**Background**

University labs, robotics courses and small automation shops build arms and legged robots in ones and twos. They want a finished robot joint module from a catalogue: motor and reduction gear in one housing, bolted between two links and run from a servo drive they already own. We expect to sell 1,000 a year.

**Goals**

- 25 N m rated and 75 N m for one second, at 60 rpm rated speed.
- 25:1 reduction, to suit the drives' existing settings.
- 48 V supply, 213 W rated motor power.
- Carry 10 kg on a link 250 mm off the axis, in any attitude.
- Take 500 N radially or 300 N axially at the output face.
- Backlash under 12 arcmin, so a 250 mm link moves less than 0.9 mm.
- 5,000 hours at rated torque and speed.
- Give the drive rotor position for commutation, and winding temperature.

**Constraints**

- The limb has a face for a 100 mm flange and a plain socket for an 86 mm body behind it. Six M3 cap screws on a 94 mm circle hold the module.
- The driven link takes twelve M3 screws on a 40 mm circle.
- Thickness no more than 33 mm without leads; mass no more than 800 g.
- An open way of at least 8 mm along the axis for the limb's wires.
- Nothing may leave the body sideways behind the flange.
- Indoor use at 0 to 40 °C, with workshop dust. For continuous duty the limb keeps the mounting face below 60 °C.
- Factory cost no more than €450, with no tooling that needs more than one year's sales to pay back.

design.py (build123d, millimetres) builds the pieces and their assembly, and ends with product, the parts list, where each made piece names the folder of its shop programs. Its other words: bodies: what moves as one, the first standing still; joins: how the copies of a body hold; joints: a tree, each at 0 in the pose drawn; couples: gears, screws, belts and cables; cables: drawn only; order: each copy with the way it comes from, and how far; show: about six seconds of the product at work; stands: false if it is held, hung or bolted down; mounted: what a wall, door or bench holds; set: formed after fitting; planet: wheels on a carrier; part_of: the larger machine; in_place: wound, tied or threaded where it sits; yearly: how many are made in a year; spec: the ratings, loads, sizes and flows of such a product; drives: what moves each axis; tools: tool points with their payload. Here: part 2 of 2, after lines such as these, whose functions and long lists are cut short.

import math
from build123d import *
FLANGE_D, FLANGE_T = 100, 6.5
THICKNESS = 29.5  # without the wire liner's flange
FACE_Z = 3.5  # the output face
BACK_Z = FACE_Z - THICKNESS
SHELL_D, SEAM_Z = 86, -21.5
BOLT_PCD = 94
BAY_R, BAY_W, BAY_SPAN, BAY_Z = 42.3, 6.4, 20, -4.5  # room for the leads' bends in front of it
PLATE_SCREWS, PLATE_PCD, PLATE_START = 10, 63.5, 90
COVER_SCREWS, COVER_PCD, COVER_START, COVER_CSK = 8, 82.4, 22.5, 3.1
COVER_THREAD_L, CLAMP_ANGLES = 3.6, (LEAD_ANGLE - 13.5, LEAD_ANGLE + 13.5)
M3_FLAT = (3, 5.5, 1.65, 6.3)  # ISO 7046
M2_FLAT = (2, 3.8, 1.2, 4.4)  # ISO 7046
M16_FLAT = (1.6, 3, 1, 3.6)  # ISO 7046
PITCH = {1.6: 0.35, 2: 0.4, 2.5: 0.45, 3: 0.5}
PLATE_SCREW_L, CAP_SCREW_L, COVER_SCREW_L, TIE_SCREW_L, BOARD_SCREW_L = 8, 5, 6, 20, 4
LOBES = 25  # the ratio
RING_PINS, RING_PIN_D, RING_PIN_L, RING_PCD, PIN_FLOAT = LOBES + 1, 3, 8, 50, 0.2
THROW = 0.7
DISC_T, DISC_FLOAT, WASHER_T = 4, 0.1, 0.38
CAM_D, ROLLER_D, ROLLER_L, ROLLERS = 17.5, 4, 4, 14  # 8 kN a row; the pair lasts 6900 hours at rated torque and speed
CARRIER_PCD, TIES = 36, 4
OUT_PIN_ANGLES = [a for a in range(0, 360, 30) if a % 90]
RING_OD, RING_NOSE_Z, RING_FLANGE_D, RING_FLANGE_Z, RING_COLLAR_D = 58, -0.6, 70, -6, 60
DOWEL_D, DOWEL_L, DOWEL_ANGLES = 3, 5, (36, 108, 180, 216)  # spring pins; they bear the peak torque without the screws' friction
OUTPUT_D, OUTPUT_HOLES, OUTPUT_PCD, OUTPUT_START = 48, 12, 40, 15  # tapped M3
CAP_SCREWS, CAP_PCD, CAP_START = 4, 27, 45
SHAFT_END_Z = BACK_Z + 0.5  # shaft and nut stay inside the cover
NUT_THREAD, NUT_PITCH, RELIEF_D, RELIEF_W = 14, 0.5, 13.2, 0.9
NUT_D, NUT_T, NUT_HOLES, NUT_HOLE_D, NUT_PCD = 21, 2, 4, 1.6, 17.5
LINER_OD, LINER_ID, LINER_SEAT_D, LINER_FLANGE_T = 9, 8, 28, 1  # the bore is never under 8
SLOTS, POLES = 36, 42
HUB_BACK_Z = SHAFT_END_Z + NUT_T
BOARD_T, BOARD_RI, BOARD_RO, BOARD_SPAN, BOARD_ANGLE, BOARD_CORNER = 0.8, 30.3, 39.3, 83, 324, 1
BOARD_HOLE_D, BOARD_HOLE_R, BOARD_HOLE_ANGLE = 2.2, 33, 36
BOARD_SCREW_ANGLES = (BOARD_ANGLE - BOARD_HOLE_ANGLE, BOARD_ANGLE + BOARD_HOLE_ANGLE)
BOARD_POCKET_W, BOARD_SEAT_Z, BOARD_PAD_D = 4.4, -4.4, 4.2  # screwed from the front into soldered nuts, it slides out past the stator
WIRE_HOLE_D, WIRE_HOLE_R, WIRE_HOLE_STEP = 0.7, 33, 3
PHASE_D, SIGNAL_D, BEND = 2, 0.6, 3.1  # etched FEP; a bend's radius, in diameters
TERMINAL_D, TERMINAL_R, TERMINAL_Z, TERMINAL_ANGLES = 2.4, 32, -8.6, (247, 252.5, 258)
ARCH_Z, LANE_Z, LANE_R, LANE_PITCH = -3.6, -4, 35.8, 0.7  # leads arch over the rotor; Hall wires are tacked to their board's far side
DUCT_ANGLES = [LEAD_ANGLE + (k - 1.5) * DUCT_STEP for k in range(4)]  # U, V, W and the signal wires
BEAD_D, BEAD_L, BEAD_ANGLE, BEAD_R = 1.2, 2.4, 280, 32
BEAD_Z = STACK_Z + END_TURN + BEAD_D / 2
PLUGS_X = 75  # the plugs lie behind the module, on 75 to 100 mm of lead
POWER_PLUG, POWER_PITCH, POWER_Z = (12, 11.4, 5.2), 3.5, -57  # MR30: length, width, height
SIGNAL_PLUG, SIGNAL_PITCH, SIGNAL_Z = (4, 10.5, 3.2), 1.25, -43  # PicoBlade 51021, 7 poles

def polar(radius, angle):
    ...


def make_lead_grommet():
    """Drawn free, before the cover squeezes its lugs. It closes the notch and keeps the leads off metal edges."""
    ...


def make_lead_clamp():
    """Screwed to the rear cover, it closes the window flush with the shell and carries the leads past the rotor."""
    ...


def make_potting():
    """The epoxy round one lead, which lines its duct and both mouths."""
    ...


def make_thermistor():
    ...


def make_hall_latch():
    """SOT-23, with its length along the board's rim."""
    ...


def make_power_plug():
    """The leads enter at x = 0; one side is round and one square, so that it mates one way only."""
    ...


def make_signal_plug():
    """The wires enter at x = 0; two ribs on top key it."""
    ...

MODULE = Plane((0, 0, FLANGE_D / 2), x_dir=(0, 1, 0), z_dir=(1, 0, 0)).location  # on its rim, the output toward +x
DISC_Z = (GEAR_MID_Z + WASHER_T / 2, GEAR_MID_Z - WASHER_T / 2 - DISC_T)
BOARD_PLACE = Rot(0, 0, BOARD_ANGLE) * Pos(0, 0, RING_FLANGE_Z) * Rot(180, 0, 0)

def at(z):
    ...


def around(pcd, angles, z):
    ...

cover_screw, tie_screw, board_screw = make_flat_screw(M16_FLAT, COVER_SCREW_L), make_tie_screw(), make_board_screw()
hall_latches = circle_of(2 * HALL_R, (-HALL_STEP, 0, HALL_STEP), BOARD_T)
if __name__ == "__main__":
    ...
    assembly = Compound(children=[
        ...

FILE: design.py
        *[MODULE * BOARD_PLACE * p * make_hall_latch() for p in hall_latches],  # Hall latch
        *[p * board_screw for p in around(2 * BOARD_HOLE_R, BOARD_SCREW_ANGLES, BOARD_SEAT_Z)],  # Board screw
        at(BEAD_Z) * Rot(0, 0, BEAD_ANGLE) * Pos(BEAD_R, 0, 0) * make_thermistor(),  # Thermistor-1
        at(SEAM_Z) * make_lead_grommet(),  # Lead grommet-1
        MODULE * make_lead_clamp(),  # Lead clamp-1
        *[p * make_potting() for p in around(COVER_PCD, DUCT_ANGLES, SEAM_Z)],  # Lead potting
        Pos(POWER_Z, PLUGS_X, 0) * Rot(0, 0, 90) * make_power_plug(),  # Power plug-1
        Pos(SIGNAL_Z, PLUGS_X, 0) * Rot(0, 0, 90) * make_signal_plug(),  # Signal plug-1
    ])


def copies(name, count):
    return [f"{name}-{k + 1}" for k in range(count)]


def bearing(name, k=1):
    return [f"{name} {part}-{k}" for part in ("outer ring", "inner ring", "balls", "seals")]


def bearing_pieces(name, sold_as, grams):
    parts = [("outer ring", "bearing steel", "ground steel"), ("inner ring", "bearing steel", "ground steel"),
             ("balls", "bearing steel", "steel"), ("seals", "rubber NBR", "black rubber")]
    return {f"{name} {part}": {"bought": sold_as, "material": material, "finish": finish, "grams": g} for (part, material, finish), g in zip(parts, grams)}


def flat_screw(size, length, finish, grams):
    d, _, height, _ = size
    return {"bought": f"countersunk screw, cross recess, M{d} x {length}, ISO 7046", "material": "steel 8.8", "finish": finish, "grams": grams,
            "threads": [{"male": True, "d": d, "pitch": PITCH[d], "from": [0, 0, -height], "to": [0, 0, -length]}]}


def point(x, y, z):
    """From the module's frame to the product's."""
    return [z, x, y + FLANGE_D / 2]


def way(x, y, z):
    return list(Vector(z, x, y).normalized())


def lead(d, finish, corners):
    """Straight runs from corner to corner, joined by bends."""
    corners = [Vector(corner) for corner in corners]
    runs = [(end - start).normalized() for start, end in zip(corners, corners[1:])]
    stations = [(corners[0], runs[0])]
    for corner, before, after in zip(corners[1:], runs, runs[1:]):
        setback = BEND * d * math.tan(math.radians(before.get_angle(after)) / 2)
        stations += [(corner - before * setback, before), (corner + after * setback, after)]
    stations.append((corners[-1], runs[-1]))
    apart = [station for k, station in enumerate(stations) if not k or (station[0] - stations[k - 1][0]).length > d / 20]
    return {"d": d, "finish": finish, "through": [["housing", point(*place), way(*heading)] for place, heading in apart]}


def phase_lead(k, finish):
    """From its terminal in an arch over the rotor's edge, back through lead clamp and grommet, and along the floor to the plug."""
    duct, beside = polar(COVER_PCD / 2, DUCT_ANGLES[k]), (k - 1) * POWER_PITCH
    entry = ((POWER_PLUG[2] - FLANGE_D) / 2, POWER_Z + beside)
    return lead(PHASE_D, finish, [
        (*polar(TERMINAL_R, TERMINAL_ANGLES[k]), TERMINAL_Z), (*polar(TERMINAL_R + 0.9, TERMINAL_ANGLES[k] + 1.5), ARCH_Z), (*duct, ARCH_Z),
        (*duct, BACK_Z - 10 + beside), (PLUGS_X / 2, (PHASE_D - FLANGE_D) / 2, POWER_Z + 5 + beside), (PLUGS_X - 10, *entry), (PLUGS_X, *entry)])


def signal_wire(k, finish):
    """Wires 0 to 4 come from the board, round the pin ring's flange; 5 and 6 come from the thermistor. All seven share the last duct."""
    dx, dy = polar(SIGNAL_D + 0.05, -60 * k - 60) if k < 6 else (0, 0)
    duct = Vector(polar(COVER_PCD / 2, DUCT_ANGLES[3])) + (dx, dy)
    if k < 5:
        hole, lane = BOARD_ANGLE - (k - 2) * WIRE_HOLE_STEP, LANE_R + (4 - k) * LANE_PITCH
        start = [(*polar(WIRE_HOLE_R, hole), RING_FLANGE_Z), (*polar(WIRE_HOLE_R, hole), LANE_Z), (*polar(lane, hole - 4), LANE_Z),
                 *[(*polar(lane, BOARD_ANGLE - turn), LANE_Z) for turn in (20, BOARD_HOLE_ANGLE)]]
    else:
        angle = BEAD_ANGLE + 1.2 * (k - 5.5)
        start = [(*polar(BEAD_R + BEAD_L / 2, angle), BEAD_Z), (*polar(BEAD_R + BEAD_L + 0.1, angle), BEAD_Z), (*polar(LANE_R + LANE_PITCH, angle), BAY_Z - 1)]
    entry = (1.5 - FLANGE_D / 2, SIGNAL_Z + (k - 3) * SIGNAL_PITCH)
    return lead(SIGNAL_D, finish, [
        *start, (duct.X, duct.Y, BAY_Z - 1), (duct.X, duct.Y, BACK_Z - 3 + dx), (PLUGS_X / 2, 1 - FLANGE_D / 2 + dy, SIGNAL_Z + 2 + dx),
        (PLUGS_X - 10, *entry), (PLUGS_X, *entry)])


AXIS, CENTRE = [1, 0, 0], point(0, 0, 0)
FORWARD, REARWARD = {"from": [1, 0, 0], "travel": 35}, {"from": [-1, 0, 0], "travel": 35}
STATOR = "wound stator for an outer-rotor frameless torque motor, 72.5 x 9, bore 58, 36 slots, 48 V, 213 W, 63 rpm/V"

product = {
    "name": "Cycloidal robot joint module, 100 mm, 25:1",
    "yearly": 1000,
    "pieces": {
        "Housing": {"folder": "housing", "material": "aluminium 6061-T6", "finish": "black anodised"},
        "Retaining plate": {"folder": "retaining_plate", "material": "aluminium 6061-T6", "finish": "black anodised"},
        "Rear cover": {"folder": "rear_cover", "material": "aluminium 6061-T6", "finish": "black anodised"},
        "Wire liner": {"folder": "wire_liner", "material": "aluminium 6061-T6", "finish": "black anodised"},
        "Pin ring": {"folder": "pin_ring", "material": "alloy steel 42CrMo4", "finish": "blackened steel"},
        "Pin washer": {"folder": "pin_washer", "material": "spring steel", "finish": "steel"},
        "Cycloid disc": {"folder": "cycloid_disc", "material": "bearing steel 100Cr6", "finish": "ground steel"},
        "Disc spacer": {"folder": "disc_spacer", "material": "spring steel", "finish": "steel"},
        "Eccentric shaft": {"folder": "eccentric_shaft", "material": "case-hardening steel 16MnCr5", "finish": "ground steel",
                            "threads": [{"male": True, "d": NUT_THREAD, "pitch": NUT_PITCH, "from": [0, 0, SHAFT_END_Z], "to": [0, 0, HUB_BACK_Z]}]},
        "Output flange": {"folder": "output_flange", "material": "alloy steel 42CrMo4", "finish": "chrome"},
        "Bearing cap": {"folder": "bearing_cap", "material": "alloy steel 42CrMo4", "finish": "chrome"},
        "Rear carrier": {"folder": "rear_carrier", "material": "alloy steel 42CrMo4", "finish": "blackened steel"},
        "Preload shim": {"folder": "preload_shim", "material": "spring steel", "finish": "ground steel"},
        "Output bush": {"folder": "output_bush", "material": "bearing steel 100Cr6", "finish": "ground steel"},
        "Tie sleeve": {"folder": "tie_sleeve", "material": "steel C45", "finish": "steel"},
        "Rotor hub": {"folder": "rotor_hub", "material": "aluminium 7075-T6", "finish": "aluminium"},
        "Rotor ring": {"folder": "rotor_ring", "material": "structural steel S355", "finish": "zinc steel"},
        "Rotor nut": {"folder": "rotor_nut", "material": "stainless steel 303", "finish": "stainless steel",
                      "threads": [{"male": False, "d": NUT_THREAD, "pitch": NUT_PITCH, "from": [0, 0, 0], "to": [0, 0, -NUT_T]}]},
        "Hall board": {"folder": "hall_board", "material": "FR4", "finish": "green"},
        "Lead grommet": {"folder": "lead_grommet", "material": "silicone", "finish": "black rubber"},
        "Lead clamp": {"folder": "lead_clamp", "material": "aluminium 6061-T6", "finish": "black anodised"},
        "Roller cage": {"folder": "roller_cage", "material": "brass C260", "finish": "brass", "set": True},
        **bearing_pieces("Main bearing", "thin section ball bearing 6709-2RS, 45 x 55 x 6", (10.6, 9, 3.4, 0.6)),
        **bearing_pieces("Front bearing", "ball bearing 6801-2RS, 12 x 21 x 5", (2.8, 2, 0.9, 0.2)),
        **bearing_pieces("Rear bearing", "ball bearing 6802-2RS, 15 x 24 x 5", (3.4, 2.5, 1, 0.2)),
        "Roller": {"bought": "cylindrical roller 4 x 4, grade G2", "material": "hardened steel, 60 HRC", "finish": "ground steel", "grams": 0.39},
        "Ring pin": {"bought": "cylindrical roller 3 x 8, grade G2", "material": "hardened steel, 60 HRC", "finish": "ground steel", "grams": 0.44},
        "Output pin": {"bought": "needle roller 3.5 x 15.8, grade G2, gauge 0/-2", "material": "hardened steel, 60 HRC", "finish": "ground steel", "grams": 1.19},
        "Dowel": {"bought": "slotted spring pin ISO 8752 3 x 5, heavy duty, 6.32 kN", "material": "spring steel", "finish": "blackened steel", "grams": 0.16},
        "Stator core": {"bought": STATOR, "material": "laminated silicon steel", "finish": "steel", "grams": 59},
        "Stator winding": {"bought": STATOR, "material": "copper, varnished", "finish": "copper", "grams": 36},
        "Magnet": {"bought": "arc magnet NdFeB N45SH, 10.5 x 4.7 x 1.5", "material": "neodymium magnet", "finish": "nickel", "grams": 0.55},
        "Thermistor": {"bought": "NTC thermistor bead 10 kohm, B3435, 1%", "material": "epoxy", "finish": "black plastic", "grams": 0.02},
        "Hall latch": {"bought": "digital Hall latch, SOT-23, 5 V, 125 C", "material": "epoxy", "finish": "black plastic", "grams": 0.01},
        "Lead potting": {"bought": "two-part epoxy potting resin, 130 C", "material": "epoxy", "finish": "black plastic", "grams": 0.01},
        "Power plug": {"bought": "keyed plug MR30, 3 poles, 15 A, 30 A peak", "material": "PA6", "finish": "yellow plastic", "grams": 1.5},
        "Signal plug": {"bought": "keyed wire-to-wire plug Molex PicoBlade 51021, 7 poles, 1 A", "material": "PA6", "finish": "white plastic", "grams": 0.2},
        "Plate screw": flat_screw(M3_FLAT, PLATE_SCREW_L, "chrome", 0.5),
        "Cap screw": flat_screw(M2_FLAT, CAP_SCREW_L, "nickel", 0.14),
        "Cover screw": flat_screw(M16_FLAT, COVER_SCREW_L, "nickel", 0.1),
        "Tie screw": {"bought": f"ISO4762 M2.5x{TIE_SCREW_L}", "finish": "dark grey steel"},
        "Board screw": {"bought": f"ISO7045 M2x{BOARD_SCREW_L}"},
        "Board nut": {"bought": "ISO4032 M2", "material": "brass", "finish": "brass"},
    },
    # Ring pins, bushes, rollers, cages, balls and the disc spacer turn or creep freely; each is listed with the body that carries it
    "bodies": {
        "housing": ["Housing-1"],
        "output": ["Output flange-1", "Bearing cap-1", "Rear carrier-1", "Preload shim-1", "Disc spacer-1",
                   *copies("Output pin", len(OUT_PIN_ANGLES)), *copies("Output bush", len(OUT_PIN_ANGLES)),
                   *copies("Tie sleeve", TIES), *copies("Tie screw", TIES), *copies("Cap screw", CAP_SCREWS), *copies("Main bearing inner ring", 2),
                   *[c for c in bearing("Front bearing") + bearing("Rear bearing") if "inner" not in c]],
        "rotor": ["Eccentric shaft-1", "Rotor hub-1", "Rotor ring-1", "Rotor nut-1", *copies("Magnet", POLES), *copies("Roller cage", 2),
                  *copies("Roller", 2 * ROLLERS), "Front bearing inner ring-1", "Rear bearing inner ring-1"],
        "front disc": ["Cycloid disc-1"],
        "rear disc": ["Cycloid disc-2"],
    },
    # Every screw and the rotor nut are also set with medium threadlocker
    "joins": [
        *[[pin, "Output flange-1", "press"] for pin in copies("Output pin", len(OUT_PIN_ANGLES))],
        *[[pin, piece, "press"] for pin in copies("Dowel", len(DOWEL_ANGLES)) for piece in ("Pin ring-1", "Housing-1")],
        *[[sleeve, "Output flange-1", "glue"] for sleeve in copies("Tie sleeve", TIES)],
        *[[magnet, "Rotor ring-1", "glue"] for magnet in copies("Magnet", POLES)],
        ["Rotor hub-1", "Rotor ring-1", "press"],  # pressed and bonded, since the cold loosens aluminium in steel
        ["Front bearing outer ring-1", "Output flange-1", "press"],
        ["Rear bearing outer ring-1", "Rear carrier-1", "press"],
        ["Stator core-1", "Pin ring-1", "glue"],
        ["Thermistor-1", "Stator winding-1", "glue"],
        ["Wire liner-1", "Rear cover-1", "glue"],
        *[[potting, "Lead clamp-1", "glue"] for potting in copies("Lead potting", len(DUCT_ANGLES))],
        *[[nut, "Hall board-1", "solder"] for nut in copies("Board nut", 2)],
        *[[latch, "Hall board-1", "solder"] for latch in copies("Hall latch", 3)],
    ],
    "joints": [
        {"name": "output", "type": "hinge", "on": "housing", "moves": "output", "at": CENTRE, "axis": AXIS},
        {"name": "rotor", "type": "hinge", "on": "housing", "moves": "rotor", "at": CENTRE, "axis": AXIS},
        {"name": "front disc", "type": "hinge", "on": "rotor", "moves": "front disc", "at": point(THROW, 0, DISC_Z[0] + DISC_T / 2), "axis": AXIS},
        {"name": "rear disc", "type": "hinge", "on": "rotor", "moves": "rear disc", "at": point(-THROW, 0, DISC_Z[1] + DISC_T / 2), "axis": AXIS},
    ],
    # The eccentrics roll the discs round the ring pins; for each turn of the rotor the discs, and the output pins in them, go back one lobe.
    "couples": [
        {"follows": "rotor", "drive": "output", "ratio": -LOBES, "planet": True, "between": ["Cycloid disc-1", "Output bush-2"]},
        {"follows": "front disc", "drive": "output", "ratio": RING_PINS, "between": ["Cycloid disc-1", "Output bush-1"]},
        {"follows": "rear disc", "drive": "output", "ratio": RING_PINS, "between": ["Cycloid disc-2", "Output bush-1"]},
    ],
    # Duty: at the rated point about 75 W of loss leave through the pin ring, its bare seat on the housing and the flange into the limb.
    #   The rating is continuous on a limb that keeps the flange under 60 C; in a room at 40 C that takes 20 K / 75 W = 0.27 K/W.
    #   An aluminium plate of 400 x 400 x 12, at 0.5 K/W, does so only in a room up to 22 C.
    #   In free air it holds for about 7 minutes from cold, and 10 N m without end; the peak holds for 2 seconds. The drive cuts back by the thermistor.
    "drives": [{"joint": "output", "by": ["Stator core-1", "Rotor ring-1"], "rated": 25, "peak": 75, "speed": 360, "brake": False}],
    "tools": [{"on": "Output flange-1", "at": point(0, 0, FACE_Z), "payload_kg": 10}],  # on a customer's link it may stand 250 mm off the axis, 24.5 N m
    # Supply: the module has no driver; its leads end in two keyed plugs for an external servo drive.
    #   Power rail, 24 to 48 V, 15 A rated: the drive's bridge feeds phases U, V and W by three 16 AWG leads and the power plug,
    #     with 9 to 10 A at rated torque and 26 to 30 A at peak, as the grease allows.
    #   Sensor rail, 5 V, 20 mA, from the drive: +5 V and ground reach the Hall board by two 30 AWG wires of the signal plug.
    #   Hall latches A, B and C: three wires of the signal plug, to the drive's commutation inputs.
    #   Thermistor: two wires of the signal plug, to the drive's temperature input.
    #   There is no brake, encoder or fan. The fuse and the stop button, which cuts the power rail, belong to the drive.
    #   The reducer runs backward, so a limb that gravity loads needs its own brake, and the host homes the joint.
    "cables": [
        *[phase_lead(k, f"{colour} plastic") for k, colour in enumerate(("black", "red", "blue"))],
        *[signal_wire(k, f"{colour} plastic") for k, colour in enumerate(("red", "yellow", "green", "blue", "black", "white", "white"))],
    ],
    "order": [
        {"group": "output", "steps": [
            {"put": ["Output flange-1"]},
            {"put": copies("Output pin", len(OUT_PIN_ANGLES)), **REARWARD},
            {"put": copies("Tie sleeve", TIES), **REARWARD},
            {"put": bearing("Front bearing"), **FORWARD},
            {"put": ["Bearing cap-1"], **FORWARD},
            {"put": copies("Cap screw", CAP_SCREWS), **FORWARD}]},
        {"group": "carrier", "steps": [{"put": ["Rear carrier-1"]}, {"put": bearing("Rear bearing"), **FORWARD}]},
        {"group": "stator", "steps": [{"put": ["Stator core-1", "Stator winding-1"]}, {"put": ["Thermistor-1"], **FORWARD}]},
        {"group": "front cage", "steps": [{"put": ["Roller cage-1"]}, {"put": copies("Roller", ROLLERS), **REARWARD}]},
        {"group": "rear cage", "steps": [{"put": ["Roller cage-2"]}, {"put": copies("Roller", 2 * ROLLERS)[ROLLERS:], **FORWARD}]},
        {"group": "board", "steps": [
            {"put": ["Hall board-1"]}, {"put": copies("Hall latch", 3), **REARWARD}, {"put": copies("Board nut", 2), **REARWARD}]},
        {"group": "cover", "steps": [{"put": ["Rear cover-1"]}, {"put": ["Wire liner-1"], **REARWARD}]},
        {"group": "rotor", "steps": [{"put": ["Rotor ring-1"]}, {"put": ["Rotor hub-1"], **REARWARD}, {"put": copies("Magnet", POLES), **FORWARD}]},
        {"put": ["Pin ring-1"]},
        {"put": ["Pin washer-1"], **FORWARD},
        {"put": bearing("Main bearing", 1), **FORWARD},
        {"put": ["@output"], **FORWARD},
        {"put": ["Cycloid disc-1"], **REARWARD},
        {"put": ["@front cage"], **REARWARD},
        {"put": ["Eccentric shaft-1"], **REARWARD},
        {"put": copies("Output bush", len(OUT_PIN_ANGLES)), **REARWARD},
        {"put": ["Disc spacer-1"], **REARWARD},
        {"put": ["@rear cage"], **REARWARD},
        {"put": ["Cycloid disc-2"], **REARWARD},
        {"put": copies("Ring pin", RING_PINS), **REARWARD},
        {"put": ["Pin washer-2"], **REARWARD},
        {"put": bearing("Main bearing", 2), **REARWARD},
        {"put": ["Preload shim-1"], **REARWARD},
        {"put": ["@carrier"], **REARWARD},
        {"put": copies("Tie screw", TIES), **FORWARD},
        {"put": ["@stator"], **REARWARD},
        {"put": ["@board"], "from": way(*polar(1, BOARD_ANGLE), 0), "travel": 30},
        {"put": copies("Board screw", 2), **FORWARD},
        {"put": ["Housing-1"], **FORWARD},
        {"put": copies("Dowel", len(DOWEL_ANGLES)), **FORWARD},
        {"put": ["Retaining plate-1"], **FORWARD},
        {"put": copies("Plate screw", PLATE_SCREWS), **FORWARD},
        {"put": ["Lead clamp-1"], **REARWARD},  # it runs down the leads, which are dressed and potted while the motor's room is still open
        {"put": copies("Lead potting", len(DUCT_ANGLES)), "in_place": "poured"},
        {"put": ["Lead grommet-1"], **REARWARD},
        {"put": ["@rotor"], **REARWARD},
        {"put": ["Rotor nut-1"], **REARWARD},
        {"put": ["@cover"], **REARWARD},
        {"put": copies("Cover screw", COVER_SCREWS + len(CLAMP_ANGLES)), **REARWARD},
        {"put": ["Power plug-1", "Signal plug-1"], **REARWARD},
    ],
    "show": [{"move": {"output": 180}, "seconds": 2.5}, {"move": {"output": -90}, "seconds": 2.5}, {"move": {"output": 0}, "seconds": 1}],
    "stands": False,
    "mounted": ["Housing-1"],
    "part_of": "robot limb",
    "spec": {
        "size": [THICKNESS + LINER_FLANGE_T, FLANGE_D, FLANGE_D], "grams": 690, "volts": 48, "watts": 213,
        "mates": [["Housing-1", f"PCD {BOLT_PCD}"], ["Output flange-1", f"PCD {OUTPUT_PCD}"]],
        "work": [{"drive": "rotor", "by": "motor", "out": "output", "newtons": 25000, "rated": 1350}],
        "loads": [{"on": "Output flange-1", "newtons": 500, "way": [0, 0, -1], "at": point(0, 0, FACE_Z)},
                  {"on": "Output flange-1", "newtons": 300, "way": [-1, 0, 0], "at": point(0, 0, FACE_Z)},
                  {"on": "Output flange-1", "newtons": 300, "way": [1, 0, 0], "at": point(0, 0, FACE_Z)},
                  {"on": "Output flange-1", "newtons": 98, "way": [-1, 0, 0], "at": point(0, 250, FACE_Z)},  # the payload on its link, axis upright
                  {"joint": "output", "newton_metres": 75}],
    },
}
